Hand-over after the visit to the refrigeration customer

They build frost-free refrigerators and display cabinets. They need a small mains axial fan that screws over a round opening in an inner panel and pushes cold air over the evaporator behind it. Volume is 100,000 a year. They will pay about EUR 4.50 each, cable included.

**Panel, already tooled**
- Opening 112 mm, in a flat seat 145 mm across.
- Eight 3.5 mm screws on a 132 mm circle. On an upright panel, one is straight below the centre.
- 75 mm free behind the panel face. Their own grille leaves 8 mm free in front.
- Air enters from the front. The panel is either upright or lies flat with the fan hanging below it.
- At most 0.5 kg on the panel.

**Running**
- 230 V, 50 Hz, one speed, switched by the appliance. Input no more than 10 W.
- They matched the evaporator to a fan turning at about 2,500 rpm. They gave no air volume and will measure it in the cabinet.
- It runs most of the day for ten years, and nobody will oil it.
- Ice may lock it while it stays switched on. That must never become a fire risk.

**Surroundings and safety**
- -30 to +40 C, with condensate dripping on it and forming inside it. Motor enclosure to IP42.
- Earthed appliance to IEC 60335-1: at least 1.5 mm, through air and over surfaces, between winding and earthed metal.
- Their cable is 3 x 0.5 mm2 with a 6 mm round sheath. It must hold a 30 N pull without loading the connections.

Processes and suppliers are ours to choose.

## Design

**What the panel and the cold ask for**

The panel fixes the fixing circle and the largest throat. The speed fixes the kind of motor, and the price rules out most refinements. The loads are small: about 0.3 kg of motor hanging from the panel, a 30 N pull on the cable, and an estimated 3.5 N mm of air torque at 2,500 rpm. Water, ice and mains voltage in one small housing are the harder part.

**Fitting the fan into the opening**

1. *The motor sits behind the impeller.* In front, its 48 mm length would have to fit into 8 mm. Behind, the fan reaches 64 mm back from the panel face, and the blades stand 5 mm ahead of it.

2. *The impeller is 100 mm across.* The throat must pass the 112 mm opening. Its outside is 107.8 mm under the flange, 109.4 mm over the fillet there, and 2 mm walls leave a bore of 103 mm at the narrow end. The throat widens by 1 degree a side, so the gap at the blades' trailing corners is 1.7 mm.

3. *Flange, throat, three struts and the motor's front shell are one moulding.* A separate ring and motor bracket would add pieces, screws and an alignment step, which the price doesn't allow. The flange is 142 mm across, with eight 4 mm holes. Near the throat a strut is about 2.5 x 5.3 mm. The cable pull loads the struts most: 30 N acts 31.6 mm behind them. If the strut in line with the cable took all of that moment, the stress would be 30 x 31.6 / (2.5 x 5.3² / 6) = 81 MPa. Moist glass-filled polyamide stands about 100 MPa, and the other two struts share the load. PA6-GF30 V0 is stiff and flame-retardant, as a housing for live parts must be.

**Getting 2,500 rpm for the money**

4. *A two-pole shaded-pole motor.* At 50 Hz a four-pole motor can't pass 1,500 rpm; two poles give 3,000 less slip. A capacitor motor or an electronic one would use less power, but each adds electrical parts to a EUR 4.50 fan, and 10 W is allowed.

5. *The stator has 24 sheets of coated 0.5 mm electrical steel in a closed 58 mm yoke.* Two coils of 2,500 turns in series give at most 230 / (4.44 x 50 x 5,000) = 0.21 mWb. That is 1.3 T in the 13 x 12 mm pole and about 1.6 T in the 5.5 mm yoke, which is enough; a thinner yoke would saturate. A copper ring round one tip of each pole delays the flux there and sets the direction of rotation.

6. *The rotor is 24 mm across in a 24.6 mm bore, a 0.3 mm gap.* Its cage is A413, which ordinary die-casting shops run. It conducts far worse than pure rotor aluminium, so the 13 bars are deep pears of 13.7 mm2 and the end rings are 6.5 mm high. A380 would save a little more, but it has only 23% of copper's conductivity against 31%, and would leave the fan at about 2,370 rpm warm, 5% low. The bars are skewed by one pitch to even out the torque.

7. *The impeller grips a plain shaft.* Four slit fingers, bored 2.9 mm for a 2.98 mm shaft, are closed by a wire ring with an estimated 220 N. At a friction of 0.2 they slip at 220 x 0.2 x 1.49 = 66 N mm, far above the air torque. The impeller is polypropylene: cheap, and it doesn't swell in the wet.

**Ten years without an oil can**

8. *Self-aligning sintered bronze sleeves, each with an oil felt.* Ball bearings would cost more and need truer seats than two mouldings give. Each sleeve is an 8 mm ball that rocks in a cone under a spring. Running clearance is 0.02 mm. PTFE washers set 0.3 mm of end play.

**Keeping wire, water and iron apart**

9. *Two identical moulded jackets insulate the poles.* Each lines one pole right through the stack and ends 1.8 mm beyond it, inside the other's cap. Film wedges shut the slot mouths. With a wedge centred, the path out past it is 1.0 + 1.2 = 2.2 mm at the jacket's face, and 1.8 mm at the far end of the stack, where draft has thinned the lips. The iron lies at least 1.7 mm further on, which more than covers a wedge pushed 0.2 mm aside.

10. *Water may get in, so it must get out.* The front shell laps the rear one by 4 mm. Three hooded drains in the rear roof have slits 0.9 mm high, which stop a 1 mm probe. On an upright panel the fan is fitted with its cable upward; one drain then lies 15 degrees from the bottom. Its centre is 27 x cos 15 = 26.1 mm below the axis, and the winding reaches only 22.4 mm. Water in the front shell gets there by a groove inside both shells, opposite the cable, 6 mm wide and 0.5 mm deep, that passes under the stack's rim. Without it the water would have to seep through the 0.1 mm round the stack, and on an upright panel could reach the live winding first.

11. *The cable is held by its sheath.* Three forks with 4.9 mm gaps pinch the 6 mm sheath by 18%. The middle one stands 1.8 mm aside, and two ribs on the lid bite 0.6 mm into the sheath. A knot or screwed clamp would need more room or another part. The earth core has a spare loop, so it comes taut last.

12. *A 130 C thermal fuse lies on one coil.* Locked by ice, the motor draws an estimated 12 W, which the cold should carry away. Locked in a warm room, it should open the fuse, for good.

**Making it at 100,000 a year**

- Frame, rear shell, lid, impeller, jackets, retainers: injection moulded, with most walls drafted. The frame is fed at its bearing dome, and the sprue is drilled out as the shaft hole. The blades don't overlap in plan, so the impeller needs no slides.
- Laminations: progressive dies, with rounded inside corners.
- Cage: die-cast through the stacked sheets; the slots are closed at the rim to hold the metal.
- Shading and spring rings: bent or coiled from wire.
- Bearing springs: stamped from hard strip. Felts and wedges: cut on steel-rule dies.
- Sleeves: pressed, sintered, sized and oiled. Shaft: knurled, hardened, ground. Grommet: moulded rubber.
- Bought: winding wire, cable, fuse, screws, rivets, pins, earth tag and lock washer, spacers, thrust washers.

**Putting it together**

1. Stack and rivet the stator sheets. Push in the shading rings, fold and weld them.
2. Fit the jackets and pins, wind the coils, add wedges and fuse, solder and varnish.
3. Screw on the earth tag, thread the grommet onto the cable and solder the cores.
4. Cast the cage through the skewed rotor stack and press in the shaft.
5. Load each shell with felt, sleeve and spring, and weld in the retainer.
6. Set the stator in the rear shell, press the cable into its forks and snap on the lid.
7. Add spacers and washers to suit the gauged end play, drop in the rotor, fit the frame and drive two screws.
8. Push on the impeller with its ring until the shaft is flush. Test earth, insulation, current and speed.

**Check against the brief**

- Opening, seat and screws: met. 109.4 mm over the fillet in 112, 142 mm in 145, eight 4 mm holes on 132 mm.
- Room: met. 64 mm of 75 behind, 5 mm of 8 in front. The blades stand 3 mm above the flange, so pack the fan motor down.
- Mass: estimated 0.38 kg against 0.5; to be weighed.
- Speed: not shown yet; estimated at about 2,485 rpm warm, some 1% low. With A380 the slip would be 630 rpm. A413 cuts it to 630 x 23 / 31 = 467 rpm, and the air torque, (2,485 / 2,370)² = 1.10 times greater at the higher speed, brings it back to 514 rpm. Measure it on first samples, with the air volume, which isn't calculated; if the speed is off, the coils' turns must change. The better cage also costs starting torque, an estimated quarter at most, so the start at -30 C is to be tested.
- Input: estimated 8 W against 10; to be tested.
- Ten years: to be tested. The front bearing has no oil return at its outer end; how to keep its oil in there has to be worked out before release.
- Locked rotor: to be tested. An opened fuse ends the motor's life.
- IP42 and both mounting positions: to be tested. The front shell has no drain of its own, so on an upright panel its water depends on the grooves under the stack.
- -30 to +40 C: to be tested. The polypropylene, so far specified only as PP, must be an impact copolymer, which stays tough in the cold; the plain grade turns brittle around 0 C.
- 1.5 mm insulation distance: met, with at least 1.8 mm past a centred wedge, 1.7 mm more from there to the iron, and 0.8 + 1.8 = 2.6 mm round a liner's end. The solid liners, 0.8 mm at their thinnest, are to be proved by a high-voltage test.
- 30 N cable pull: to be tested on aged samples. The grip depends on a true 6 mm sheath, and the lid comes off only when the motor is opened.
- EUR 4.50: not costed; it needs suppliers' prices for every piece and the cable, and assembly times. The shaded-pole motor, one-piece frame, sleeve bearings and polypropylene impeller serve it.

design.py (build123d, millimetres) builds the pieces and their assembly, and ends with product, the parts list, where each made piece names the folder of its shop programs. Its other words: bodies: what moves as one, the first standing still; joins: how the copies of a body hold; joints: a tree, each at 0 in the pose drawn; flexible: thin and springy; cables: drawn only; order: each copy with the way it comes from, and how far; show: about six seconds of the product at work; stands: false if it is held, hung or bolted down; mounted: what a wall, door or bench holds; set: formed after fitting; part_of: the larger machine; in_place: wound, tied or threaded where it sits; yearly: how many are made in a year; spec: the ratings, loads, sizes and flows of such a product; tolerances: datums, sizes and fits that matter, by piece. Part 1 of 2:

FILE: design.py
"""Ring-mounted refrigeration fan, 100 mm, with a two-pole shaded-pole motor: 230 V, 10 W, 2500 rpm."""

from math import cos, radians, sin, sqrt, tan

from build123d import *

# Heights run along the shaft from the middle of the stator stack; the cable nose points along +x.

DRAFT, FINE_DRAFT, SHUT_OFF = 1, 0.5, 3
WALL = 2

# Wall ring
FLANGE_D, FLANGE_TOP = 142, 42
FIXING_D, FIXING_PCD, FIXINGS = 4, 132, 8  # the appliance's panel: 3.5 mm screws
THROAT_D, THROAT_END, INLET_R = 103, 18, 2.5
STRUTS, STRUT_T, STRUT_H = 3, 2.5, 6
STRUT_FOOT, STRUT_KNEE = 32.5, (36, 11)  # the lower edge turns down the housing to its lip

# Motor housing
HOUSING_R, SHOULDER_R = 30.5, 2
LIP_R, LIP_H, LIP_EDGE = 32, 5, 0.8
LIP_STEP, LIP_PLAY = 0.5, 0.3  # the lip only laps the rear shell: the stack centres both shells
BACK, DOME, DOME_R = 22, 24, 4.5  # ends of the housing and of its bearing domes
ROOF = BACK - WALL
SPIGOT_TOP, SPIGOT_LEAD = -1, 0.4
STACK_PLAY, CRUSH, CRUSH_W, CRUSH_L = 0.03, 0.2, 0.8, 3.5  # four crush ribs centre the stack, which flattens them
RIBS, RIB_ANGLE, RIB_T, RIB_R = 4, 65, 1.2, 26.5  # the stack lies on them
SCREW_R, SCREW_ANGLE = 24.5, -60
SCREW_D, SCREW_L, SCREW_HEAD_D, SCREW_HEAD_H = 2.9, 32, 5.5, 2.4
CLEAR_D, PILOT_D, BOSS_D = 3.2, 2.4, 6.4
WELL_D, WELL_DEPTH = 6.4, 4.5
KEY_ANGLE, KEY_W, KEY_R, KEY_LEAD = 205, 2.2, 27.7, 1.2  # a key in each shell lines up the screw holes before the crush ribs grip
DRAINS, DRAIN_ANGLE, DRAIN_R, DRAIN_L, DRAIN_W = 3, 45, 27, 3, 4.5  # in the rear roof: mount it with the shaft level or the motor down
DRAIN_SLIT, HOOD_T = 0.9, 1.2  # a hood over each drain keeps a 1 mm probe out
GROOVE_W, GROOVE_DEPTH, GROOVE_END = 6, 0.5, 8  # opposite the cable: leads the front shell's water under the stack to the rear drain

# Cable nose
NOSE_ROOT, NOSE_TIP, NOSE_HALF, NOSE_TAPER = 26, 53, 5, 9.5
NOSE_RIM, NOSE_DEPTH, NOSE_WALL, NOSE_END_WALL = -6.7, 8.4, 1.2, 2.5
CABLE_D, CABLE_Z = 6, NOSE_RIM - NOSE_DEPTH / 2
LATCH_X, LATCH_W, LATCH_T, LATCH_BAR, LATCH_PLAY = (39.5, 48.5), 3.5, 1.2, 1.2, 0.1
CATCH_DROP, CATCH_W, BARB, WINDOW_W = 6, 1.3, 0.5, 1.7
CATCH_Z, WINDOW_DROP = NOSE_RIM - CATCH_DROP, CATCH_DROP + 0.2
LATCH_DROP = WINDOW_DROP + LATCH_BAR
DAM_R, DAM_T, DAM_H, LID_PLAY = 29.4, 1.1, 5.2, 0.3  # the lid's root rises behind the lip and turns drips away
COLLAR_D, COLLAR_L, NECK_D, GROMMET_BORE, TONGUE_T = 8.2, 3, 7.3, 5.7, 1
COLLAR_X = NOSE_TIP - NOSE_END_WALL
LID_EDGE, CORE_D = 0.8, 2
JAW_X, JAW_T, JAW_H, JAW_GAP, JAW_LEAD = (34.5, 40, 45.5), 1.6, 7.8, 4.9, 1.5  # three forks pinch the sheath by 18%
KINK = 1.8  # the middle fork stands this far aside, so that the cable can neither slide nor turn
FORKS = list(zip(JAW_X, (0, KINK, 0)))
PRESSER_T, PRESSER_W, PRESSER_BITE = 1.2, 8, 0.6  # the lid's ribs bear on the sheath between the forks

# Impeller
FAN_D, BLADES, BLADE_W, BLADE_T = 100, 4, 32, 1.7
LEAD_Z, TRAIL_Z, CAMBER = 45, 32, 3
CREASE_X, ROOT_X, ROOT_W, ROOT_T, ROOT_LEAD_Z, ROOT_CAMBER = 20.5, 10, 17.5, 2.6, 35.5, 0.5
HUB_D, HUB_TOP, HUB_EDGE = 31, 40, 0.8
RECESS_D, RECESS_DEPTH = 6, 1.5
HUB_END, HUB_WALL, HUB_BOSS_D, HUB_BORE, HUB_RIB_T, HUB_RIB_H, HUB_STEP = 27, 1.6, 7, 3.05, 1, 4, 0.35
GRIP_BORE, GRIP_L, SLIT_W, SLIT_L = 2.9, 4.5, 1, 7  # the boss ends in four fingers, 0.08 tight on the shaft
RING_WIRE, RING_TURNS, RING_PITCH, RING_STRETCH, RING_Z = 0.8, 3, 0.85, 0.4, HUB_END + 1.3  # wound 0.4 smaller than the boss

# Stator, its poles along y
SHEET_T, SHEETS = 0.5, 24
STACK = SHEETS * SHEET_T
FACE = STACK / 2
STATOR_D, YOKE_R, BULGE_R = 58, 23.5, 5.5
BORE_D, POLE_W, SHOE_R, SHOE_Y, TIP_GAP = 24.6, 13, 15.5, 1.5, 2.5
RELIEF, RELIEF_ANGLE = 0.7, 55  # a wider gap under each leading tip carries the rotor past its dip in torque
PUNCH_R = 0.3
RIVET_D, RIVET_HEAD_D, RIVET_HEAD_H, RIVET_HOLE = 2, 3.5, 1.2, 2.1
RIVET_R, RIVET_ANGLE, EARTH_ANGLE = 25.8, 100, 84
NOTCH_W, NOTCH_R = 2.1, 27.5  # takes the shells' keys, behind a pole, where the flux parts
EARTH_L, EARTH_PILOT = 6.5, 2.5  # the pilot of DIN 7975 for ST2.9 in thick steel
LOCK_D, LOCK_T, LOCK_TEETH = 6, 0.6, 9
SHADE_WIRE, SHADE_HOLE, SHADE_MOUTH, SHADE_BEND = 1.5, 1.6, 0.8, 1.6
SHADE_IN, SHADE_OUT = (13.3, 140), (15.7, 169)  # radius and angle of the two legs: the rotor turns anticlockwise
LINER_PLAY, LINER, LINER_DRAFT, GUARD_T, GUARD_H = 0.05, 1.15, 0.6, 1.3, 13.2
LAP, LAP_GAP, SKIRT = 1.8, 0.2, 0.9  # the liner's end stands in a skirt: over 2 mm from wire to iron, where IEC 60335-1 asks 1.5
CAP_H = LAP + LAP_GAP + SKIRT
COIL_Y, COIL_BUILD, TURNS_IN, TURNS_OUT = 7, 10, 13.8, 21.2
COIL_END = -FACE - LINER - COIL_BUILD
WEDGE_T, WEDGE_W, WEDGE_L, WEDGE_X = 0.5, 5.2, 18, 18.55
MOUTH_W, MOUTH_LIP = 3.2, 1.2  # the wire's way into a slot, between the lips that carry the wedge
LINER_END = COIL_Y - WEDGE_T - MOUTH_LIP
PIN_W, PIN_L, PIN_HOLE, PIN_DEPTH, PIN_R = 1, 10, 1.3, 4, 26  # only the pin's corners bite into the round hole
PIN_ANGLES = -137, -160, 160, -20  # on the jacket: live, fuse to first coil, link of the coils, neutral
POST_W, POST_H, WIRE_GAP = 3.6, 5.5, 1.2
FUSE_L, FUSE_W, FUSE_T, FUSE_PITCH, FUSE_X = 4.1, 5.2, 2, 3.6, -3
TAG_HOLE, TAG_RING, TAG_T, TAG_BEND, TAG_TAIL, TAG_W, TAG_EYE, TAG_RISE, TAG_TURN = 3.2, 5.5, 0.3, 4.5, 7.5, 3, 1.4, 45, 100

# Rotor
ROTOR_D, BARS, BAR_D, BAR_R, BAR_FOOT_R = 24, 13, 3.2, 9.8, 6  # a bar's round head and round foot are centred on these radii
SKEW = 360 / BARS / SHEETS  # one bar pitch over the stack
KEYWAY_W, KEYWAY_R = 0.8, 2.2  # the skewed key of the casting mandrel runs in it
END_RING_D, END_RING_BORE, END_RING_H = 23.6, 7, 6.5
SHAFT_D, RUN_PLAY, KNURL_D, SHAFT_END, SHAFT_CHAMFER = 3, 0.02, 3.08, -22, 0.3  # the knurl is measured over its crests
SPACER_D, SPACER_L, WASHER_D, WASHER_BORE, WASHER_T = 6, 10, 5.5, 2.9, 0.25  # the washers grip the shaft, and keep the spacers on
WASHERS, END_PLAY = 2, 0.3  # at each end; rotor and shells are gauged before closing, and one washer more or less sets the play

# Bearings
BALL_R, SLEEVE_L, BELT_D, BELT_L, SEAT_ANGLE, SLEEVE_LEAD = 4, 5, 8, 2.6, 30, 0.2
SLEEVE_Z = FACE + SPACER_L + WASHERS * WASHER_T + END_PLAY / 2 + SLEEVE_L / 2
POCKET_Z, SHAFT_HOLE = 22.6, 3.6
FELT_D, FELT_BORE, FELT_T = 14.4, 7.5, 3  # the felt hugs the sleeve
SPRING_Z = ROOF - FELT_T
SPRING_D, SPRING_T, SPRING_RIM, FINGERS, FINGER_ROOT, FINGER_TIP, PRELOAD = 16.4, 0.15, 1.1, 4, 5.5, 1.6, 0.25
RETAINER_D, RETAINER_H, RETAINER_WALL, RETAINER_BORE, RETAINER_LEAD, OIL_LIP = 16.6, 3, 1.1, 7.6, 0.3, 0.8
BEARING_BOSS_D, SHEAR, SHEAR_H = 19.2, 0.2, 1  # the weld melts a band of the retainer that is SHEAR wider than its bore all round

NOSE_ANGLE, BLADE_ANGLE = 124, 9.5


def lean(height, angle=DRAFT):
    return height * tan(radians(angle))


def polar(radius, angle, z=0):
    return Vector(radius * cos(radians(angle)), radius * sin(radians(angle)), z)


def section(*corners):
    """A polygon; a third number rounds that corner."""
    with BuildSketch() as outline:
        Polygon(*[c[:2] for c in corners], align=None)
        for x, y, radius in (c for c in corners if len(c) == 3):
            fillet(outline.vertices().sort_by_distance((x, y, 0))[0], radius)
    return outline.sketch


def turned(*corners):
    """The solid that a section of (radius, height) sweeps about z."""
    with BuildPart() as solid:
        with BuildSketch(Plane.XZ):
            add(section(*corners))
        revolve(axis=Axis.Z)
    return solid.part


def drafted(plan, height, angle):
    """Walls that stand on z = 0, or hang from it, and thin toward their ends."""
    walls = extrude(plan, amount=height, dir=(0, 0, 1), mode=Mode.PRIVATE).solids()
    return [wall.draft([f for f in wall.faces() if abs(f.normal_at().Z) < 0.5], Plane.XY if height > 0 else -Plane.XY, angle) for wall in walls]


def inner_r(z):
    """Inside radius of a shell whose roof is up; at the stack's face it just clears the stack."""
    return STATOR_D / 2 + STACK_PLAY + lean(FACE - z)


def seat_r(z):
    """Radius of the cone in which a sleeve rocks."""
    return BALL_R / cos(radians(SEAT_ANGLE)) - lean(z - SLEEVE_Z, SEAT_ANGLE)


def end_shell(*rim):
    """What both shells share: roof, bearing boss, screw bosses, ribs, crush ribs, key and groove. The rim runs from the inside round to the outside."""
    boss_end, seat_end, mouth = SPRING_Z - RETAINER_H, SLEEVE_Z + SLEEVE_L / 2, SLEEVE_Z + BELT_L / 2 + 0.25
    with BuildPart() as crush_rib:
        for z, edge in ((FACE + 0.2, STATOR_D / 2 - CRUSH), (FACE - CRUSH_L, inner_r(FACE - CRUSH_L) + 0.05)):
            with BuildSketch(Plane.XY.offset(z)):
                add(section((edge, 0), (edge + CRUSH_W / 2, -CRUSH_W / 2), (edge + CRUSH_W / 2, CRUSH_W / 2)))
        loft(ruled=True)
    with BuildPart() as key:
        tip = rim[0][1]
        for z, less in ((ROOF, 0), (tip + KEY_LEAD, lean(ROOF - tip, FINE_DRAFT)), (tip, KEY_LEAD / 2)):
            with BuildSketch(Plane.XY.offset(z)), Locations((KEY_R + less, 0)):
                Rectangle(HOUSING_R - 0.7 - KEY_R - less, KEY_W - 2 * less, align=(Align.MIN, Align.CENTER))
        loft(ruled=True)
    with BuildPart() as groove:
        add(turned((RIB_R, SPIGOT_TOP), (inner_r(SPIGOT_TOP) + GROOVE_DEPTH, SPIGOT_TOP), (inner_r(GROOVE_END) + GROOVE_DEPTH, GROOVE_END), (RIB_R, GROOVE_END)))
        with BuildSketch(Plane.XY.offset(SPIGOT_TOP)), Locations((-STATOR_D / 2, 0)):
            Rectangle(GROOVE_W, GROOVE_W)
        extrude(amount=GROOVE_END - SPIGOT_TOP, taper=FINE_DRAFT, mode=Mode.INTERSECT)
    with BuildPart() as shell:
        add(turned((0, POCKET_Z), (seat_r(seat_end), POCKET_Z), (seat_r(seat_end), seat_end), (seat_r(mouth), mouth),
                   (BELT_D / 2 + 0.2, mouth), (BELT_D / 2 + 0.3, ROOF),
                   (FELT_D / 2, ROOF), (FELT_D / 2 + lean(FELT_T), SPRING_Z), (RETAINER_D / 2, SPRING_Z), (RETAINER_D / 2, boss_end),
                   (BEARING_BOSS_D / 2, boss_end), (BEARING_BOSS_D / 2 + lean(ROOF - boss_end), ROOF, 0.5), (inner_r(ROOF), ROOF, 1),
                   *rim, (HOUSING_R - lean(BACK), BACK, SHOULDER_R), (DOME_R + 0.5, BACK, 0.5), (DOME_R, DOME, 1), (0, DOME)))
        with BuildSketch(Plane.XY.offset(ROOF)):
            with PolarLocations((RIB_R + STATOR_D / 2 + 0.5) / 2, RIBS, RIB_ANGLE):
                Rectangle(STATOR_D / 2 + 0.5 - RIB_R, RIB_T)
            with PolarLocations(STATOR_D / 2 - 1, 2, SCREW_ANGLE):
                Rectangle(3, RIB_T)
        extrude(amount=FACE - ROOF, taper=FINE_DRAFT)
        with BuildSketch(Plane.XY.offset(ROOF)):
            with PolarLocations(SCREW_R, 2, SCREW_ANGLE):
                Circle(BOSS_D / 2)
        extrude(amount=FACE - ROOF, taper=FINE_DRAFT)
        with PolarLocations(0, RIBS, RIB_ANGLE):
            add(crush_rib.part)
        add(key.part, rotation=(0, 0, KEY_ANGLE))
        add(groove.part, mode=Mode.SUBTRACT)
    return shell.part


def make_frame():
    """Wall ring, struts and the motor's front shell in one moulding."""
    throat, depth, lip_bore = THROAT_D / 2, FLANGE_TOP - THROAT_END, HOUSING_R + LIP_PLAY
    with BuildPart() as strut:
        with BuildSketch(Plane.XY):
            with Locations((throat, 0)):
                Rectangle(throat, STRUT_T + 2 * lean(BACK, FINE_DRAFT))
        extrude(amount=THROAT_END + STRUT_H, taper=FINE_DRAFT)
        with BuildSketch(Plane.XZ):
            add(section((HOUSING_R - 1, 0), (STRUT_FOOT, 0), STRUT_KNEE, (throat + 1, THROAT_END + 0.5), (throat + 1, THROAT_END + STRUT_H - 0.5),
                        (HOUSING_R - 1, BACK - 1)))
        extrude(amount=STRUT_T, both=True, mode=Mode.INTERSECT)
    with BuildPart() as frame:
        add(end_shell((inner_r(-LIP_STEP), -LIP_STEP), (lip_bore, -LIP_STEP), (lip_bore + lean(LIP_H - LIP_STEP), -LIP_H, 0.4),
                      (LIP_R - lean(LIP_H), -LIP_H), (LIP_R, 0), (LIP_R - lean(1), 1, LIP_EDGE), (HOUSING_R, 1)))
        with PolarLocations(0, STRUTS):
            add(strut.part)
        add(turned((throat, THROAT_END), (throat + WALL, THROAT_END), (throat + WALL + lean(depth - WALL), FLANGE_TOP - WALL, 0.8),
                   (FLANGE_D / 2, FLANGE_TOP - WALL), (FLANGE_D / 2 - lean(WALL), FLANGE_TOP, 0.5), (throat + lean(depth), FLANGE_TOP, INLET_R)))
        with Locations((0, 0, FLANGE_TOP)), PolarLocations(FIXING_PCD / 2, FIXINGS):
            Hole(FIXING_D / 2, WALL)
        with PolarLocations(SCREW_R, 2, SCREW_ANGLE):
            well_floor = BACK - WELL_DEPTH
            add(turned((0, well_floor - WALL), (WELL_D / 2 + 1.4, well_floor - WALL), (WELL_D / 2 + 1.5, ROOF + 0.5), (0, ROOF + 0.5)))
            add(turned((0, FACE), (CLEAR_D / 2 + lean(well_floor - FACE, FINE_DRAFT), FACE), (CLEAR_D / 2, well_floor), (WELL_D / 2, well_floor),
                       (WELL_D / 2 + lean(WELL_DEPTH), BACK), (0, BACK)), mode=Mode.SUBTRACT)
        with Locations((0, 0, DOME)):
            Hole(SHAFT_HOLE / 2, WALL)
    return frame.part


def nose_half(x):
    return NOSE_HALF + lean(NOSE_TIP - x, NOSE_TAPER)


def nose_plan(grow=0, root=NOSE_ROOT, tip=NOSE_TIP):
    """The nose seen from above, its sides moved out by grow."""
    side = grow / cos(radians(NOSE_TAPER))
    return section((root, -nose_half(root) - side), (tip, -nose_half(tip) - side), (tip, nose_half(tip) + side), (root, nose_half(root) + side))


def on_nose(*stations):
    """Places on both sides of the nose, with y pointing out."""
    return [Location((x, side * nose_half(x), 0), 90 - side * (90 + NOSE_TAPER)) for x in stations for side in (1, -1)]


def nose_chamber():
    """The room for the end of the cable; it opens into the housing."""
    with BuildPart() as room:
        with BuildSketch(Plane.XY.offset(SPIGOT_TOP)):
            add(nose_plan(-NOSE_WALL, tip=COLLAR_X + lean(SPIGOT_TOP - CABLE_Z)))
        extrude(amount=NOSE_RIM - NOSE_DEPTH - SPIGOT_TOP, taper=DRAFT)
    return room.part


DRAIN_PLACES = PolarLocations(DRAIN_R, DRAINS, DRAIN_ANGLE).locations


def drain():
    """The passage through the rear roof, up to the underside of its hood."""
    with BuildPart() as passage:
        with BuildSketch(Plane.XY.offset(-BACK)):
            Rectangle(DRAIN_L, DRAIN_W)
        extrude(amount=WALL + DRAIN_SLIT, taper=SHUT_OFF)
    return passage.part


def fork(x, y):
    """Stands on the tray's floor from wall to wall, with its gap at y."""
    floor, jaw = NOSE_RIM - NOSE_DEPTH, JAW_GAP / 2
    bed, mouth = CABLE_Z - CABLE_D / 2, floor + JAW_H
    side = [(jaw - 1, bed), (jaw, bed + 1), (jaw + lean(JAW_H, FINE_DRAFT), mouth - JAW_LEAD), (jaw + JAW_LEAD, mouth)]
    with BuildPart() as jaws:
        with BuildSketch(Plane.XY.offset(floor)), Locations((x, 0)):
            Rectangle(JAW_T, 2 * nose_half(x) - NOSE_WALL)
        extrude(amount=JAW_H, taper=FINE_DRAFT)
        with BuildSketch(Plane.YZ), Locations((y, 0)):
            add(section(*side, *[(-u, z) for u, z in reversed(side)]))
        extrude(amount=NOSE_TIP, mode=Mode.SUBTRACT)
    return jaws.part


def make_rear_shell():
    """Closes the motor, and carries the rear bearing and the tray of the nose."""
    floor, slot = NOSE_RIM - NOSE_DEPTH, NECK_D / 2 - 0.05
    catch_out = LATCH_PLAY + lean(CATCH_DROP, SHUT_OFF) + BARB
    with BuildPart() as tray:
        for rise, slope in ((CATCH_DROP, DRAFT), (floor - NOSE_WALL - CATCH_Z, SHUT_OFF)):
            with BuildSketch(Plane.XY.offset(CATCH_Z)):
                add(nose_plan())
            extrude(amount=rise, taper=slope)
        Cylinder(STATOR_D / 2 + 0.5, 2 * BACK, mode=Mode.SUBTRACT)
    with BuildPart() as catch:
        with BuildSketch(Plane.XY.offset(CATCH_Z)):
            Rectangle(CATCH_W, 2 * catch_out)
        with BuildSketch(Plane.XY.offset(NOSE_RIM - 1)):
            with Locations((0, -catch_out / 2)):
                Rectangle(CATCH_W - 2 * lean(CATCH_DROP, FINE_DRAFT), catch_out)
        loft(ruled=True)
    with BuildPart() as hood:
        with BuildSketch(Plane.XY.offset(-ROOF)), Locations((0.3 - DRAIN_L / 2, 0)):
            Rectangle(DRAIN_L + 0.5, DRAIN_W - 0.4, align=(Align.MIN, Align.CENTER))
        extrude(amount=DRAIN_SLIT + HOOD_T, taper=SHUT_OFF)
    with BuildPart() as shell:
        rim = -SPIGOT_TOP
        add(end_shell((inner_r(rim), rim + KEY_LEAD / 2), (inner_r(rim) + SPIGOT_LEAD, rim), (HOUSING_R - 0.3, rim), (HOUSING_R, rim + 0.5),
                      (HOUSING_R + lean(SPIGOT_TOP - CATCH_Z, FINE_DRAFT), -CATCH_Z)).mirror(Plane.XY))
        add(tray.part)
        with Locations(*on_nose(*LATCH_X)):
            add(catch.part)
        add(nose_chamber(), mode=Mode.SUBTRACT)
        with BuildSketch(Plane.YZ.offset(COLLAR_X - 1)):
            with Locations((0, CABLE_Z)):
                Circle(slot)
            add(section((-slot, CABLE_Z), (slot, CABLE_Z), (slot + lean(NOSE_DEPTH), CABLE_Z + NOSE_DEPTH), (-slot - lean(NOSE_DEPTH), CABLE_Z + NOSE_DEPTH)))
        extrude(amount=NOSE_END_WALL + 2, mode=Mode.SUBTRACT)
        add([fork(x, y) for x, y in FORKS])
        with Locations(*DRAIN_PLACES):
            add(hood.part)
            add(drain(), mode=Mode.SUBTRACT)
        with PolarLocations(SCREW_R, 2, SCREW_ANGLE):
            add(turned((0, -ROOF), (PILOT_D / 2 - 0.05, -ROOF), (PILOT_D / 2 + 0.05, -FACE - 0.4), (CLEAR_D / 2, -FACE), (0, -FACE)), mode=Mode.SUBTRACT)
    return shell.part

def make_nose_lid():
    """Snaps over the tray with four loops, and presses the cable down in its forks. Its underside is z = 0."""
    tongue, foot = NOSE_DEPTH / 2 - 2, LATCH_PLAY + lean(LATCH_DROP, SHUT_OFF)
    with BuildPart() as latch:
        with BuildSketch(Plane.XY.offset(-LATCH_DROP)):
            Rectangle(LATCH_W + 2 * lean(LATCH_DROP, FINE_DRAFT), 4 * LATCH_T)
        extrude(amount=LATCH_DROP + NOSE_WALL, taper=FINE_DRAFT)
        with BuildSketch(Plane.YZ):
            add(section((-1, 0), (LATCH_PLAY, 0), (foot, -LATCH_DROP), (foot + LATCH_T, -LATCH_DROP), (LATCH_PLAY + LATCH_T, NOSE_WALL, 0.8), (-1, NOSE_WALL)))
        extrude(amount=LATCH_W, both=True, mode=Mode.INTERSECT)
    with BuildSketch() as dam:
        Circle(DAM_R + DAM_T)
        Circle(DAM_R, mode=Mode.SUBTRACT)
        add(nose_plan(-NOSE_WALL - LID_PLAY), mode=Mode.INTERSECT)
    with BuildPart() as lid:
        with BuildSketch():
            add(nose_plan(LATCH_PLAY))
            Circle(HOUSING_R + LID_PLAY, mode=Mode.SUBTRACT)
            add(nose_plan(-NOSE_WALL - 2 * LID_PLAY))
            Circle(DAM_R + DAM_T / 2, mode=Mode.SUBTRACT)
        extrude(amount=NOSE_WALL)
        fillet([e for e in lid.edges().group_by(Axis.Z)[-1] if e.center().X > JAW_X[0]], LID_EDGE)
        add(drafted(dam.sketch, DAM_H, DRAFT))
        with Locations(*on_nose(*LATCH_X)):
            add(latch.part)
        with BuildSketch(Plane.XY.offset(NOSE_WALL)):
            with Locations(*on_nose(*LATCH_X)), Locations((0, LATCH_T)):
                Rectangle(WINDOW_W + 2 * lean(WINDOW_DROP, FINE_DRAFT), 2 * LATCH_T + 0.4)
        extrude(amount=-WINDOW_DROP - NOSE_WALL, taper=FINE_DRAFT, mode=Mode.SUBTRACT)
        with BuildSketch():
            with Locations((COLLAR_X + TONGUE_T / 2, 0)):
                Rectangle(TONGUE_T, NECK_D - 0.2)
        extrude(amount=-tongue, taper=DRAFT)
        with Locations(Location((COLLAR_X, 0, CABLE_Z - NOSE_RIM), (0, 90, 0))):
            Cylinder(NECK_D / 2 - 0.05, 2 * NOSE_END_WALL, mode=Mode.SUBTRACT)
        with BuildSketch(), Locations((JAW_X[1], KINK / 2)), GridLocations(JAW_X[1] - JAW_X[0], 0, 2, 1):
            Rectangle(PRESSER_T, PRESSER_W)
        extrude(amount=CABLE_Z + CABLE_D / 2 - PRESSER_BITE - NOSE_RIM, taper=DRAFT)
    return lid.part


def make_grommet():
    """Its collar bears on the nose's end wall at z = 0. Its bore is 5% under the sheath, which squeezes its neck in the wall by 25%."""
    return turned((GROMMET_BORE / 2, -COLLAR_L), (COLLAR_D / 2, -COLLAR_L, 0.5), (COLLAR_D / 2, 0), (NECK_D / 2, 0),
                  (NECK_D / 2, NOSE_END_WALL, 0.5), (GROMMET_BORE / 2, NOSE_END_WALL))


def along_blade(outline):
    """A solid whose section follows a blade: it widens from the root to the crease, and runs on straight."""
    with BuildPart() as solid:
        for x, width, thick, lead, camber in ((ROOT_X, ROOT_W, ROOT_T, ROOT_LEAD_Z, ROOT_CAMBER), (CREASE_X, BLADE_W, BLADE_T, LEAD_Z, CAMBER)):
            with BuildSketch(Plane.YZ.offset(x)) as last:
                add(outline([(-width / 2, TRAIL_Z), (0, (TRAIL_Z + lead) / 2 + camber), (width / 2, lead)], thick))
        loft(ruled=True)
        extrude(last.sketch, amount=FAN_D, dir=(1, 0, 0))
    return solid.part


def blade_section(line, thick):
    """The line is the upper face: trailing edge, middle, leading edge."""
    under = [(y, z - thick) for y, z in line]
    with BuildSketch() as blade:
        with BuildLine():
            ThreePointArc(*line)
            ThreePointArc(*under)
            Line(line[0], under[0])
            Line(line[2], under[2])
        make_face()
    return blade.sketch


def below_section(line, thick):
    """The room under a blade, down past the end of the hub."""
    middle = [(y + way * 0.2, z - thick / 2) for (y, z), way in zip(line, (-1, 0, 1))]
    feet = [(y + way * lean(z - DOME, SHUT_OFF + 1), DOME) for (y, z), way in zip(middle[::2], (-1, 1))]
    with BuildSketch() as room:
        with BuildLine():
            ThreePointArc(*middle)
            Polyline(middle[0], *feet, middle[2])
        make_face()
    return room.sketch


def make_impeller():
    """The high, flat edge of each blade leads; the air goes down over the motor. It is pushed on until the shaft is flush with the hub."""
    hub, roof, height = HUB_D / 2, HUB_TOP - HUB_WALL, HUB_TOP - HUB_END
    boss, bore, grip = HUB_BOSS_D / 2, HUB_BORE / 2, GRIP_BORE / 2
    with BuildPart() as blade:
        add(along_blade(blade_section))
        Cylinder(FAN_D / 2, 4 * LEAD_Z, mode=Mode.INTERSECT)
    with BuildPart() as skirt:  # under a blade the hub's draft runs the other way
        add(along_blade(below_section))
        add(turned((0, HUB_END), (hub + HUB_STEP, HUB_END), (hub + HUB_STEP + lean(LEAD_Z - HUB_END), LEAD_Z), (0, LEAD_Z)), mode=Mode.INTERSECT)
    with BuildPart() as impeller:
        add(turned((0, HUB_END), (hub + lean(height), HUB_END), (hub, HUB_TOP, HUB_EDGE), (0, HUB_TOP)))
        with PolarLocations(0, BLADES):
            add(skirt.part)
            add(blade.part)
        add(turned((boss - 0.4, HUB_END), (hub - HUB_WALL + lean(height), HUB_END), (hub - HUB_WALL, roof, 0.8), (boss + lean(height), roof, 0.8),
                   (boss, HUB_END + GRIP_L - 0.1), (boss, HUB_END + 0.8)), mode=Mode.SUBTRACT)
        with BuildSketch(Plane.XY.offset(roof)):
            with PolarLocations((hub + boss - HUB_WALL) / 2, BLADES):
                Rectangle(hub - boss, HUB_RIB_T)
        extrude(amount=-HUB_RIB_H, taper=FINE_DRAFT)
        add(turned((0, HUB_END), (grip + 0.4, HUB_END), (grip, HUB_END + 0.8), (grip, HUB_END + GRIP_L), (bore, HUB_END + GRIP_L + 1), (bore, HUB_TOP - RECESS_DEPTH),
                   (RECESS_D / 2 - 0.6, HUB_TOP - RECESS_DEPTH), (RECESS_D / 2, HUB_TOP), (0, HUB_TOP)), mode=Mode.SUBTRACT)
        with BuildSketch(Plane.XY.offset(HUB_END)), PolarLocations(0, 2, 45, 180):
            Rectangle(HUB_BOSS_D + 2, SLIT_W + 2 * lean(SLIT_L, FINE_DRAFT))
        extrude(amount=SLIT_L, taper=FINE_DRAFT, mode=Mode.SUBTRACT)
    return impeller.part


RING_R = (HUB_BOSS_D - RING_STRETCH + RING_WIRE) / 2


def make_spring_ring():
    """Drawn as wound. Stretched over the boss, it closes the fingers with 220 N in all: the impeller goes on and off with 50 N,
    and slips at 70 N mm, twenty times its torque."""
    with BuildPart() as ring:
        with BuildLine():
            path = Helix(RING_PITCH, RING_TURNS * RING_PITCH, RING_R)
        with BuildSketch(Plane(path @ 0, z_dir=path % 0)):
            Circle(RING_WIRE / 2)
        sweep(path=path, is_frenet=True)
    return ring.part


def shoes(grow):
    """The backs of both pole shoes."""
    with BuildSketch() as backs:
        with PolarLocations(SHOE_Y, 2, 90):
            Circle(SHOE_R + grow)
    return backs.sketch


def windows(inset=0):
    """The two winding windows between yoke and poles."""
    with BuildSketch() as room:
        Circle(YOKE_R - inset)
        with PolarLocations(SCREW_R, 2):
            Circle(BULGE_R + inset, mode=Mode.SUBTRACT)
        Rectangle(POLE_W + 2 * inset, STATOR_D, mode=Mode.SUBTRACT)
        add(shoes(inset), mode=Mode.SUBTRACT)
    return room.sketch


def outer_turns(grow=0):
    """What the end turns may fill outward: they follow the yoke, and cross the poles straight."""
    with BuildSketch() as plan:
        Circle(YOKE_R - LINER + grow)
        Rectangle(STATOR_D, 2 * (TURNS_OUT + grow), mode=Mode.INTERSECT)
        with PolarLocations(SCREW_R, 2):
            Circle(BULGE_R + LINER - grow, mode=Mode.SUBTRACT)
    return plan.sketch


def inner_turns(grow=0):
    """What they leave free round the rotor."""
    with BuildSketch() as plan:
        add(shoes(LINER - grow))
        Rectangle(STATOR_D, 2 * (TURNS_IN - grow), mode=Mode.INTERSECT)
    return plan.sketch


def notch():
    with BuildSketch() as cut:
        with PolarLocations(NOTCH_R, 1, KEY_ANGLE - SCREW_ANGLE):
            RectangleRounded(NOTCH_W + PUNCH_R, NOTCH_W, PUNCH_R, align=(Align.MIN, Align.CENTER))
    return cut.sketch


def make_stator_lamination():
    with BuildSketch() as relief:
        Circle(BORE_D / 2 + RELIEF)
        add(section((0, 0), (STATOR_D, 0), tuple(polar(STATOR_D, RELIEF_ANGLE))[:2]), mode=Mode.INTERSECT)
    with BuildPart() as sheet:
        with BuildSketch() as plan:
            Circle(STATOR_D / 2)
            add(windows(), mode=Mode.SUBTRACT)
            Circle(BORE_D / 2, mode=Mode.SUBTRACT)
            with PolarLocations(0, 2):
                add(relief.sketch, mode=Mode.SUBTRACT)
            Rectangle(2 * SHOE_R + 1, TIP_GAP, mode=Mode.SUBTRACT)
            fillet([v for v in plan.vertices() if abs(v.X) < YOKE_R], PUNCH_R)
            with PolarLocations(SHADE_IN[0], 2, SHADE_IN[1]):
                Circle(SHADE_HOLE / 2, mode=Mode.SUBTRACT)
                Rectangle(SHADE_HOLE, SHADE_MOUTH, align=(Align.MAX, Align.CENTER), mode=Mode.SUBTRACT)
            for radius, angle, count, d in ((*SHADE_OUT, 2, SHADE_HOLE), (SCREW_R, 0, 2, CLEAR_D), (RIVET_R, RIVET_ANGLE, 2, RIVET_HOLE),
                                            (RIVET_R, EARTH_ANGLE, 1, EARTH_PILOT)):
                with PolarLocations(radius, count, angle):
                    Circle(d / 2, mode=Mode.SUBTRACT)
            add(notch(), mode=Mode.SUBTRACT)
        extrude(amount=SHEET_T)
    return sheet.part


SHADE_SPAN = (polar(*SHADE_OUT) - polar(*SHADE_IN)).length


def make_shading_ring():
    """One shorted turn: a hairpin that is pushed through its slot and seat, folded over and welded shut."""
    with BuildPart() as ring:
        with BuildLine(Plane.XZ) as path:
            high = FACE + SHADE_BEND
            FilletPolyline((0, -high), (SHADE_SPAN, -high), (SHADE_SPAN, high), (0, high), radius=SHADE_BEND, close=True)
        with BuildSketch(Plane(path.wire() @ 0, z_dir=path.wire() % 0)):
            Circle(SHADE_WIRE / 2)
        sweep(path=path.wire())
    return ring.part


def tips(half_width):
    """The part of the pole shoes that stays bare."""
    return Rectangle(2 * (SHOE_R + LINER + 0.5), 2 * half_width, mode=Mode.PRIVATE)


def half(side):
    """One pole's share of the stator."""
    return Pos(0, side * (STATOR_D + LAP_GAP) / 2) * Rectangle(STATOR_D, STATOR_D, mode=Mode.PRIVATE)


def rebate():
    """The room in a jacket's cap for the end of the other's liner."""
    with BuildPart() as room:
        with BuildSketch():
            add([windows(), tips(COIL_Y - 1)])
            add(half(1), mode=Mode.INTERSECT)
        extrude(amount=LAP + LAP_GAP)
    return room.part


def make_jacket():
    """Guards the end turns and carries the pins; it lies on the stack's face at z = 0. Round one pole its liner runs unbroken through
    the stack and out at the far side. On the other pole it has a cap, whose skirt laps the liner of the second jacket."""
    posts = [Rot(0, 0, angle) * Pos(PIN_R, 0) for angle in PIN_ANGLES]
    with BuildSketch() as lips:
        with Locations((0, -LINER_END - MOUTH_LIP / 2)):
            Rectangle(STATOR_D, MOUTH_LIP)
        with PolarLocations(WEDGE_X, 2):
            Rectangle(MOUTH_W, STATOR_D, mode=Mode.SUBTRACT)
    with BuildSketch() as liner:
        add(windows(LINER_PLAY))
        add([windows(LINER) - lips.sketch, tips(LINER_END)], mode=Mode.SUBTRACT)
        add(half(-1), mode=Mode.INTERSECT)
    with BuildSketch() as plate:
        add(outer_turns(GUARD_T / 2))
        add([inner_turns(GUARD_T / 2), windows(LINER), tips(LINER_END)], mode=Mode.SUBTRACT)
    with BuildSketch() as cap:
        add([windows(-SKIRT), plate.sketch])
        add([windows(LINER), tips(COIL_Y - 1)], mode=Mode.SUBTRACT)
        add(half(1), mode=Mode.INTERSECT)
    with BuildSketch() as guards:
        add(inner_turns())
        add([inner_turns(GUARD_T), tips(LINER_END)], mode=Mode.SUBTRACT)
        add(outer_turns(GUARD_T) - outer_turns())
    with BuildSketch() as post_plan:
        with Locations(*posts), Locations((-POST_W, 0)):
            SlotCenterToCenter(2 * POST_W, POST_W)
        Circle(YOKE_R - LINER + GUARD_T / 2, mode=Mode.SUBTRACT)
    with BuildPart() as jacket:
        for plan, height in ((plate.sketch + liner.sketch, LINER), (cap.sketch, CAP_H), (guards.sketch, GUARD_H), (post_plan.sketch, POST_H)):
            add(drafted(plan, height, DRAFT))
        add(drafted(liner.sketch, -STACK - LAP, LINER_DRAFT))
        add(rebate(), mode=Mode.SUBTRACT)
        with BuildSketch(Plane.XY.offset(GUARD_H)), Locations(*posts):
            Rectangle(2 * (PIN_R - TURNS_OUT), WIRE_GAP + 2 * lean(GUARD_H - POST_H))
        extrude(amount=POST_H - GUARD_H, taper=DRAFT, mode=Mode.SUBTRACT)
        with Locations((0, 0, POST_H)), Locations(*posts):
            Hole(PIN_HOLE / 2, PIN_DEPTH)
    return jacket.part


def make_coil():
    """2500 turns of 0.125 mm enamelled wire on the jacketed pole, varnished; the copper fills 40% of the slots and 42% of the end turns.
    Two in series: 710 ohms, 1.2 T, rated 0.07 A."""
    wide, high = POLE_W + 2 * LINER, STACK + LINER + CAP_H
    with BuildSketch() as plan:
        with Locations((0, COIL_Y)):
            Rectangle(STATOR_D, YOKE_R, align=(Align.CENTER, Align.MIN))
        add(outer_turns(), mode=Mode.INTERSECT)
        add(inner_turns(), mode=Mode.SUBTRACT)
    with BuildPart() as coil:
        with BuildSketch(Plane.XZ):
            RectangleRounded(2 * (YOKE_R - LINER), high + 2 * COIL_BUILD, COIL_BUILD)
        extrude(amount=-YOKE_R)
        extrude(plan.sketch, amount=ROOF, both=True, mode=Mode.INTERSECT)
        Box(wide, STATOR_D, high, mode=Mode.SUBTRACT)
        extrude(shoes(LINER), amount=high / 2, both=True, mode=Mode.SUBTRACT)
    return coil.part


def make_slot_wedge():
    """Slides in between the turns and the liner's lips, and shuts the slot."""
    with BuildPart() as wedge:
        with BuildSketch():
            RectangleRounded(WEDGE_W, WEDGE_L, 1.5)
        extrude(amount=WEDGE_T)
    return wedge.part


def make_terminal_pin():
    """The winder wraps the fine wire round its foot; a core or a fuse lead is hooked round its top; both are soldered."""
    with BuildPart() as pin:
        Box(PIN_W, PIN_W, PIN_L, align=(Align.CENTER, Align.CENTER, Align.MIN))
        chamfer(pin.edges().filter_by(Plane.XY), 0.2)
    return pin.part


def make_thermal_fuse():
    """Lies on the first coil, in the live lead: it opens if a locked rotor overheats the winding."""
    with BuildPart() as fuse:
        Box(FUSE_L, FUSE_W, FUSE_T)
    return fuse.part


def keyway():
    with BuildSketch() as cut:
        with Locations((KEYWAY_R, 0)):
            RectangleRounded(SHAFT_D / 2, KEYWAY_W, PUNCH_R, align=(Align.MAX, Align.CENTER))
    return cut.sketch


def bar_section():
    """A pear, whose flanks leave parallel teeth between the bars."""
    flank = 180 / BARS
    foot_d = BAR_D - 2 * (BAR_R - BAR_FOOT_R) * sin(radians(flank))
    head, foot = [[polar(d / 2, side * (90 + flank)) + (r, 0) for side in (1, -1)] for r, d in ((BAR_R, BAR_D), (BAR_FOOT_R, foot_d))]
    with BuildSketch() as bar:
        with BuildLine():
            ThreePointArc(head[1], (BAR_R + BAR_D / 2, 0), head[0])
            Line(head[0], foot[0])
            ThreePointArc(foot[0], (BAR_FOOT_R - foot_d / 2, 0), foot[1])
            Line(foot[1], head[1])
        make_face()
    return bar.sketch


def make_rotor_lamination():
    with BuildPart() as sheet:
        with BuildSketch():
            Circle(ROTOR_D / 2)
            Circle(SHAFT_D / 2, mode=Mode.SUBTRACT)
            add(keyway(), mode=Mode.SUBTRACT)
            with PolarLocations(0, BARS):
                add(bar_section(), mode=Mode.SUBTRACT)
        extrude(amount=SHEET_T)
    return sheet.part


def stacked(turn=0):
    """The place of each sheet in a stack, each turned a little further than the one below."""
    return [Location((0, 0, k * SHEET_T - FACE), k * turn) for k in range(SHEETS)]


def make_cage():
    """Bars and end rings, cast through the skewed stack."""
    in_one_sheet = extrude(bar_section(), SHEET_T)
    with BuildPart() as bar:
        with Locations(*stacked(SKEW)):
            add(in_one_sheet)
    with BuildPart() as cage:
        top, slope = FACE + END_RING_H, lean(END_RING_H, 2 * SHUT_OFF)
        add(turned((END_RING_BORE / 2, FACE), (END_RING_D / 2, FACE), (END_RING_D / 2 - slope, top, 0.5), (END_RING_BORE / 2 + slope, top, 0.5)))
        mirror(about=Plane.XY)
        with PolarLocations(0, BARS):
            add(bar.part)
    return cage.part


def make_shaft():
    """Knurled under the rotor only; the rest is ground, and passes the sleeves without marking them."""
    r, c = (SHAFT_D - RUN_PLAY) / 2, SHAFT_CHAMFER
    return turned((0, SHAFT_END), (r - c, SHAFT_END), (r, SHAFT_END + c), (r, -FACE - c), (KNURL_D / 2, -FACE), (KNURL_D / 2, FACE),
                  (r, FACE + c), (r, HUB_TOP - c), (r - c, HUB_TOP), (0, HUB_TOP))


def make_sleeve():
    """Self-aligning bearing of oil-filled bronze."""
    with BuildPart() as sleeve:
        Sphere(BALL_R)
        Cylinder(BELT_D / 2, BELT_L)
        Cylinder(BELT_D, SLEEVE_L, mode=Mode.INTERSECT)
        Hole(SHAFT_D / 2)
        chamfer(sleeve.edges().filter_by(GeomType.CIRCLE).sort_by(SortBy.RADIUS)[:2], SLEEVE_LEAD)
    return sleeve.part


def make_bearing_spring():
    """Drawn flat: the sleeve bends its tapered fingers back by PRELOAD, about 10 N in all."""
    reach, root = sqrt(BALL_R**2 - (SLEEVE_Z - SPRING_Z + PRELOAD) ** 2), SPRING_D / 2 - SPRING_RIM
    with BuildPart() as spring:
        with BuildSketch() as plan:
            Circle(SPRING_D / 2)
            Circle(SPRING_D / 2 - SPRING_RIM, mode=Mode.SUBTRACT)
            with PolarLocations(0, FINGERS):
                add(section((reach, -FINGER_TIP / 2), (root, -FINGER_ROOT / 2), (root, FINGER_ROOT / 2), (reach, FINGER_TIP / 2)))
            fillet(plan.face().inner_wires()[0].vertices(), 0.5)
        extrude(amount=-SPRING_T)
    return spring.part


def make_retainer():
    """Clamps the spring's rim at z = 0; its lip catches the oil that the shaft flings off. Drawn as moulded, before the weld."""
    r, bore, floor = RETAINER_D / 2, RETAINER_BORE / 2, RETAINER_WALL - RETAINER_H
    return turned((bore, -RETAINER_H), (r + SHEAR, -RETAINER_H), (r + SHEAR, SHEAR_H - RETAINER_H), (r, SHEAR_H + SHEAR - RETAINER_H), (r, -RETAINER_LEAD), (r - RETAINER_LEAD, 0), (r - RETAINER_WALL, 0), (r - RETAINER_WALL - 0.1, floor, 0.4),
                  (bore + RETAINER_WALL + OIL_LIP, floor), (bore + RETAINER_WALL, floor + OIL_LIP), (bore + 0.2, floor + OIL_LIP))


def tube(outside, bore, length):
    with BuildPart() as ring:
        with BuildSketch():
            Circle(outside / 2)
            Circle(bore / 2, mode=Mode.SUBTRACT)
        extrude(amount=length)
    return ring.part


def make_felt():
    return tube(FELT_D, FELT_BORE, FELT_T)


def make_spacer():
    return tube(SPACER_D, CLEAR_D, SPACER_L)


def make_thrust_washer():
    return tube(WASHER_D, WASHER_BORE, WASHER_T)


def make_lock_washer():
    """Lies under the tag, where its teeth cut through the sheet's coating. Drawn pressed down; the teeth overlap."""
    with BuildPart() as washer:
        add(tube(LOCK_D, TAG_HOLE, LOCK_T))
        with PolarLocations(LOCK_D / 2, LOCK_TEETH):
            Box(LOCK_D / 4, 0.3, 4 * LOCK_T, mode=Mode.SUBTRACT)
    return washer.part

def tapping_screw(length, tip_r, tip_l):
    with BuildPart() as screw:
        add(turned((0, -length), (tip_r, -length), (SCREW_D / 2, tip_l - length), (SCREW_D / 2, 0), (SCREW_HEAD_D / 2, 0),
                   (SCREW_HEAD_D / 2, SCREW_HEAD_H, 1), (0, SCREW_HEAD_H)))
        with BuildSketch(Plane.XY.offset(SCREW_HEAD_H)):
            Rectangle(SCREW_D, 0.7)
            Rectangle(0.7, SCREW_D)
        extrude(amount=-1.3, mode=Mode.SUBTRACT)
    return screw.part


def make_housing_screw():
    return tapping_screw(SCREW_L, 0.3, 0.8 * SCREW_D)


def make_earth_screw():
    return tapping_screw(EARTH_L, 1.05, 0.2)


def make_rivet():
    ball = (RIVET_HEAD_D**2 / 4 + RIVET_HEAD_H**2) / (2 * RIVET_HEAD_H)
    with BuildPart() as rivet:
        with Locations((0, 0, RIVET_HEAD_H - ball)):
            Sphere(ball)
        split(bisect_by=Plane.XY)
        mirror(about=Plane.XY.offset(-FACE))
        with Locations((0, 0, -FACE)):
            Cylinder(RIVET_D / 2, STACK)
    return rivet.part


TAG_KNEE = Location((TAG_BEND, 0, TAG_T / 2), (0, -TAG_RISE, 0))
TAG_REACH = TAG_TAIL - TAG_W / 2


def make_earth_tag():
    with BuildPart() as tag:
        with BuildSketch():
            Circle(TAG_RING / 2)
            Rectangle(TAG_BEND, TAG_W, align=(Align.MIN, Align.CENTER))
            Circle(TAG_HOLE / 2, mode=Mode.SUBTRACT)
        extrude(amount=TAG_T)
        with Locations(TAG_KNEE):
            Cylinder(TAG_T / 2, TAG_W, rotation=(90, 0, 0))
        with BuildSketch(Plane(TAG_KNEE)):
            Rectangle(TAG_REACH, TAG_W, align=(Align.MIN, Align.CENTER))
            with Locations((TAG_REACH, 0)):
                Circle(TAG_W / 2)
                Circle(TAG_EYE / 2, mode=Mode.SUBTRACT)
        extrude(amount=TAG_T / 2, both=True)
    return tag.part


MOTOR = Location((0, 0, DOME), NOSE_ANGLE)
STATOR = MOTOR * Rot(0, 0, SCREW_ANGLE)
ENDS = [STATOR, STATOR * Rot(180, 0, 0)]  # front, rear
POLES = [STATOR, STATOR * Rot(0, 0, 180)]
EARTH = STATOR * Rot(0, 0, EARTH_ANGLE) * Pos(RIVET_R, 0, -FACE) * Rot(0, 0, TAG_TURN) * Rot(180, 0, 0)
TAG = EARTH * Pos(0, 0, LOCK_T)
FUSE = STATOR * Pos(FUSE_X, (TURNS_IN + TURNS_OUT) / 2, COIL_END - FUSE_T / 2)
SHADE = Plane(polar(*SHADE_IN), x_dir=polar(*SHADE_OUT) - polar(*SHADE_IN), z_dir=(0, 0, 1)).location
PINS = [ENDS[1] * Pos(polar(PIN_R, angle, FACE + POST_H - PIN_DEPTH)) for angle in PIN_ANGLES]
WEDGES = [pole * Pos(side * WEDGE_X, COIL_Y) * Rot(90, 0, 0) for pole in POLES for side in (1, -1)]
FAN = Location((0, 0, DOME), BLADE_ANGLE)

if __name__ == "__main__":
    stator_sheet, rotor_sheet, shading_ring, jacket, coil = make_stator_lamination(), make_rotor_lamination(), make_shading_ring(), make_jacket(), make_coil()
    sleeve, felt, spring, retainer, spacer, washer = make_sleeve(), make_felt(), make_bearing_spring(), make_retainer(), make_spacer(), make_thrust_washer()
    screw, rivet, pin, wedge = make_housing_screw(), make_rivet(), make_terminal_pin(), make_slot_wedge()
    assembly = Compound(children=[
        MOTOR * make_frame(),  # Frame-1
        MOTOR * make_rear_shell(),  # Rear shell-1
        MOTOR * Pos(0, 0, NOSE_RIM) * make_nose_lid(),  # Nose lid-1
        MOTOR * Pos(COLLAR_X, 0, CABLE_Z) * Rot(0, 90, 0) * make_grommet(),  # Grommet-1
        *[pole * Pos(SCREW_R, 0, BACK - WELL_DEPTH) * screw for pole in POLES],  # Housing screw
        *[STATOR * place * stator_sheet for place in stacked()],  # Stator lamination
        *[pole * Pos(polar(RIVET_R, RIVET_ANGLE, FACE)) * rivet for pole in POLES],  # Rivet
        *[pole * SHADE * shading_ring for pole in POLES],  # Shading ring
        *[end * Pos(0, 0, FACE) * jacket for end in ENDS],  # Jacket
        *[place * pin for place in PINS],  # Terminal pin
        *[end * Pos(0, 0, (CAP_H - LINER) / 2) * coil for end in ENDS],  # Coil
        *[place * wedge for place in WEDGES],  # Slot wedge
        FUSE * make_thermal_fuse(),  # Thermal fuse-1
        EARTH * make_lock_washer(),  # Lock washer-1
        TAG * make_earth_tag(),  # Earth tag-1
        TAG * Pos(0, 0, TAG_T) * make_earth_screw(),  # Earth screw-1
        *[end * Pos(0, 0, SLEEVE_Z) * sleeve for end in ENDS],  # Sleeve
        *[end * Pos(0, 0, SPRING_Z) * felt for end in ENDS],  # Oil felt
        *[end * Pos(0, 0, SPRING_Z) * spring for end in ENDS],  # Bearing spring
        *[end * Pos(0, 0, SPRING_Z - SPRING_T) * retainer for end in ENDS],  # Retainer
        MOTOR * make_shaft(),  # Shaft-1
        *[MOTOR * place * rotor_sheet for place in stacked(SKEW)],  # Rotor lamination
        MOTOR * make_cage(),  # Cage-1
        *[end * Pos(0, 0, FACE) * spacer for end in ENDS],  # Spacer
        *[end * Pos(0, 0, FACE + SPACER_L + k * WASHER_T) * washer for end in ENDS for k in range(WASHERS)],  # Thrust washer
        FAN * make_impeller(),  # Impeller-1
        FAN * Pos(0, 0, RING_Z) * make_spring_ring(),  # Spring ring-1
    ])


def copies(name, count=2):
    return [f"{name}-{k + 1}" for k in range(count)]


def point(place, *xyz):
    return list((place * Pos(*xyz)).position)


def way(angle, rise=0):
    return list(polar(1, angle, rise).normalized())


def cable(d, finish, *points):
    """Each point: where, then its heading in plan, then how it rises."""
    return {"d": d, "finish": finish, "through": [["frame", list(at), way(*heading)] for at, *heading in points]}


def channel(angle, z, turn, radius=PIN_R, rise=0):
    """A point of a lead that runs round the rear jacket, anticlockwise if turn is 90; angles count from the stator's x."""
    return point(STATOR, *polar(radius, angle, z)), NOSE_ANGLE + SCREW_ANGLE + angle + turn, rise


UP, DOWN = [0, 0, 1], [0, 0, -1]
OUT, IN = NOSE_ANGLE, NOSE_ANGLE + 180
TIP_D, LEAD_D, WIRE_D = 1, 1, 0.4
SHEATH_IN = JAW_X[0] - 3.5
LIVE, FUSED, LINK, NEUTRAL = (-angle for angle in PIN_ANGLES)
WRAP_Z, CORE_Z = -FACE - POST_H - 1, -FACE - POST_H - 4
BROWN, BLUE, GREEN_YELLOW = "#6b4226 plastic", "#1f6a9c plastic", "#8fa52b plastic"
CABLE_LOOP = [((-40, 49.5, 12), 172, -0.1), ((-56, 50.5, 9.5), 185, -0.1), ((-70, 46, 7), 212, -0.1), ((-86, 30, 4), 241, -0.1), ((-93, -21, 3), 284),
              ((-64, -66, 3), 322), ((-16, -85, 3), 355), ((34, -76, 3), 28), ((69, -43, 3), 56), ((88, 11, 3), 84)]
FREE_CORES = {BROWN: [((87, 11, 2), 88), ((82.5, 37, 2), 108), ((74.5, 61, 1.5), 115), ((70, 70, 1.5), 122)],
              BLUE: [((87.5, 11, 4), 88), ((85.5, 35, 4), 101), ((76, 66, 3), 113), ((73, 73.5, 3), 112)],
              GREEN_YELLOW: [((89, 11, 2.5), 86), ((88, 31, 2), 103), ((75, 66, 1), 110), ((72, 73, 1), 115)]}
STATOR_SHEETS, ROTOR_SHEETS = copies("Stator lamination", SHEETS), copies("Rotor lamination", SHEETS)
THRUST_WASHERS = copies("Thrust washer", 2 * WASHERS)
TERMINAL_PINS, SLOT_WEDGES = copies("Terminal pin", len(PINS)), copies("Slot wedge", len(WEDGES))


def bearing_steps(k, side):
    return [{"put": [f"{name}-{k}"], "from": side, "travel": 30} for name in ("Oil felt", "Sleeve", "Bearing spring", "Retainer")]


product = {
    "name": "Ring-mounted refrigeration axial fan, 100 mm, 230 V 10 W",
    "yearly": 100000,
    "pieces": {
        "Frame": {"folder": "frame", "material": "PA6-GF30 V0", "finish": "black plastic"},
        "Rear shell": {"folder": "rear_shell", "material": "PA6-GF30 V0", "finish": "black plastic"},
        "Nose lid": {"folder": "nose_lid", "material": "PA6 V0", "finish": "black plastic"},
        "Grommet": {"folder": "grommet", "material": "rubber EPDM", "finish": "black rubber"},
        "Impeller": {"folder": "impeller", "material": "PP", "finish": "black plastic"},
        "Spring ring": {"folder": "spring_ring", "material": "stainless spring steel 301", "finish": "stainless steel", "flexible": True},
        # Both laminations are cut from strip with an insulating coat
        "Stator lamination": {"folder": "stator_lamination", "material": "electrical steel M400-50A", "finish": "steel"},
        "Rotor lamination": {"folder": "rotor_lamination", "material": "electrical steel M400-50A", "finish": "steel"},
        "Cage": {"folder": "cage", "material": "aluminium A413", "finish": "aluminium"},
        "Shading ring": {"folder": "shading_ring", "material": "copper", "finish": "copper", "set": True},
        "Jacket": {"folder": "jacket", "material": "PBT-GF30 V0", "finish": "white plastic"},
        "Slot wedge": {"folder": "slot_wedge", "material": "PET", "finish": "white plastic"},
        "Shaft": {"folder": "shaft", "material": "stainless steel 420", "finish": "stainless steel"},
        "Sleeve": {"folder": "sleeve", "material": "sintered bronze", "finish": "bronze"},
        "Oil felt": {"folder": "oil_felt", "material": "felt", "finish": "white felt"},
        "Bearing spring": {"folder": "bearing_spring", "material": "stainless spring steel 301", "finish": "stainless steel", "flexible": True},
        "Retainer": {"folder": "retainer", "material": "PA6-GF30 V0", "finish": "black plastic"},
        # Only the wire is bought: each coil is wound in place, and drawn as one solid
        "Coil": {"bought": "enamelled copper wire 0.125 mm, class B, 2500 turns: motor winding 115 V 5 W", "material": "copper", "finish": "copper", "grams": 27},
        "Thermal fuse": {"bought": "thermal fuse 130 C, 250 V 1 A, radial, 4.1 x 5.2 x 2", "material": "phenolic", "finish": "white plastic", "grams": 0.2},
        "Housing screw": {"bought": f"TAPPING {SCREW_D}x{SCREW_L}", "finish": "blackened steel"},  # black zinc plate
        "Earth screw": {"bought": f"tapping screw ST{SCREW_D} x {EARTH_L}, ISO 7049 F, blunt end", "material": "zinc steel", "finish": "zinc steel", "grams": 0.6,
                        "threads": [{"male": True, "d": SCREW_D, "pitch": -1.1, "from": [0, 0, 0], "to": [0, 0, -EARTH_L]}]},
        "Lock washer": {"bought": "serrated lock washer M3, DIN 6798 A, 3.2 x 6 x 0.4", "material": "zinc steel", "finish": "zinc steel", "grams": 0.06},
        "Rivet": {"bought": f"RIVET {RIVET_D}x{STACK:g}"},
        "Earth tag": {"bought": "solder tag M3, tail bent up 45 deg", "material": "brass, tinned", "finish": "tinned", "grams": 0.1},
        "Terminal pin": {"bought": f"square solder pin for coil formers {PIN_W} x {PIN_W} x {PIN_L}, tinned brass", "material": "brass, tinned", "finish": "tinned", "grams": 0.08},
        "Spacer": {"bought": "aluminium round spacer M3 x 10, plain, outside 6", "material": "aluminium", "finish": "aluminium", "grams": 0.55},
        "Thrust washer": {"bought": "ptfe thrust shim 2.9 x 5.5 x 0.25", "material": "ptfe", "finish": "white plastic", "grams": 0.01},
    },
    "bodies": {"frame": ["Frame-1"], "rotor": ["Shaft-1", "Cage-1", "Impeller-1", "Spring ring-1", *ROTOR_SHEETS, *copies("Spacer"), *THRUST_WASHERS]},
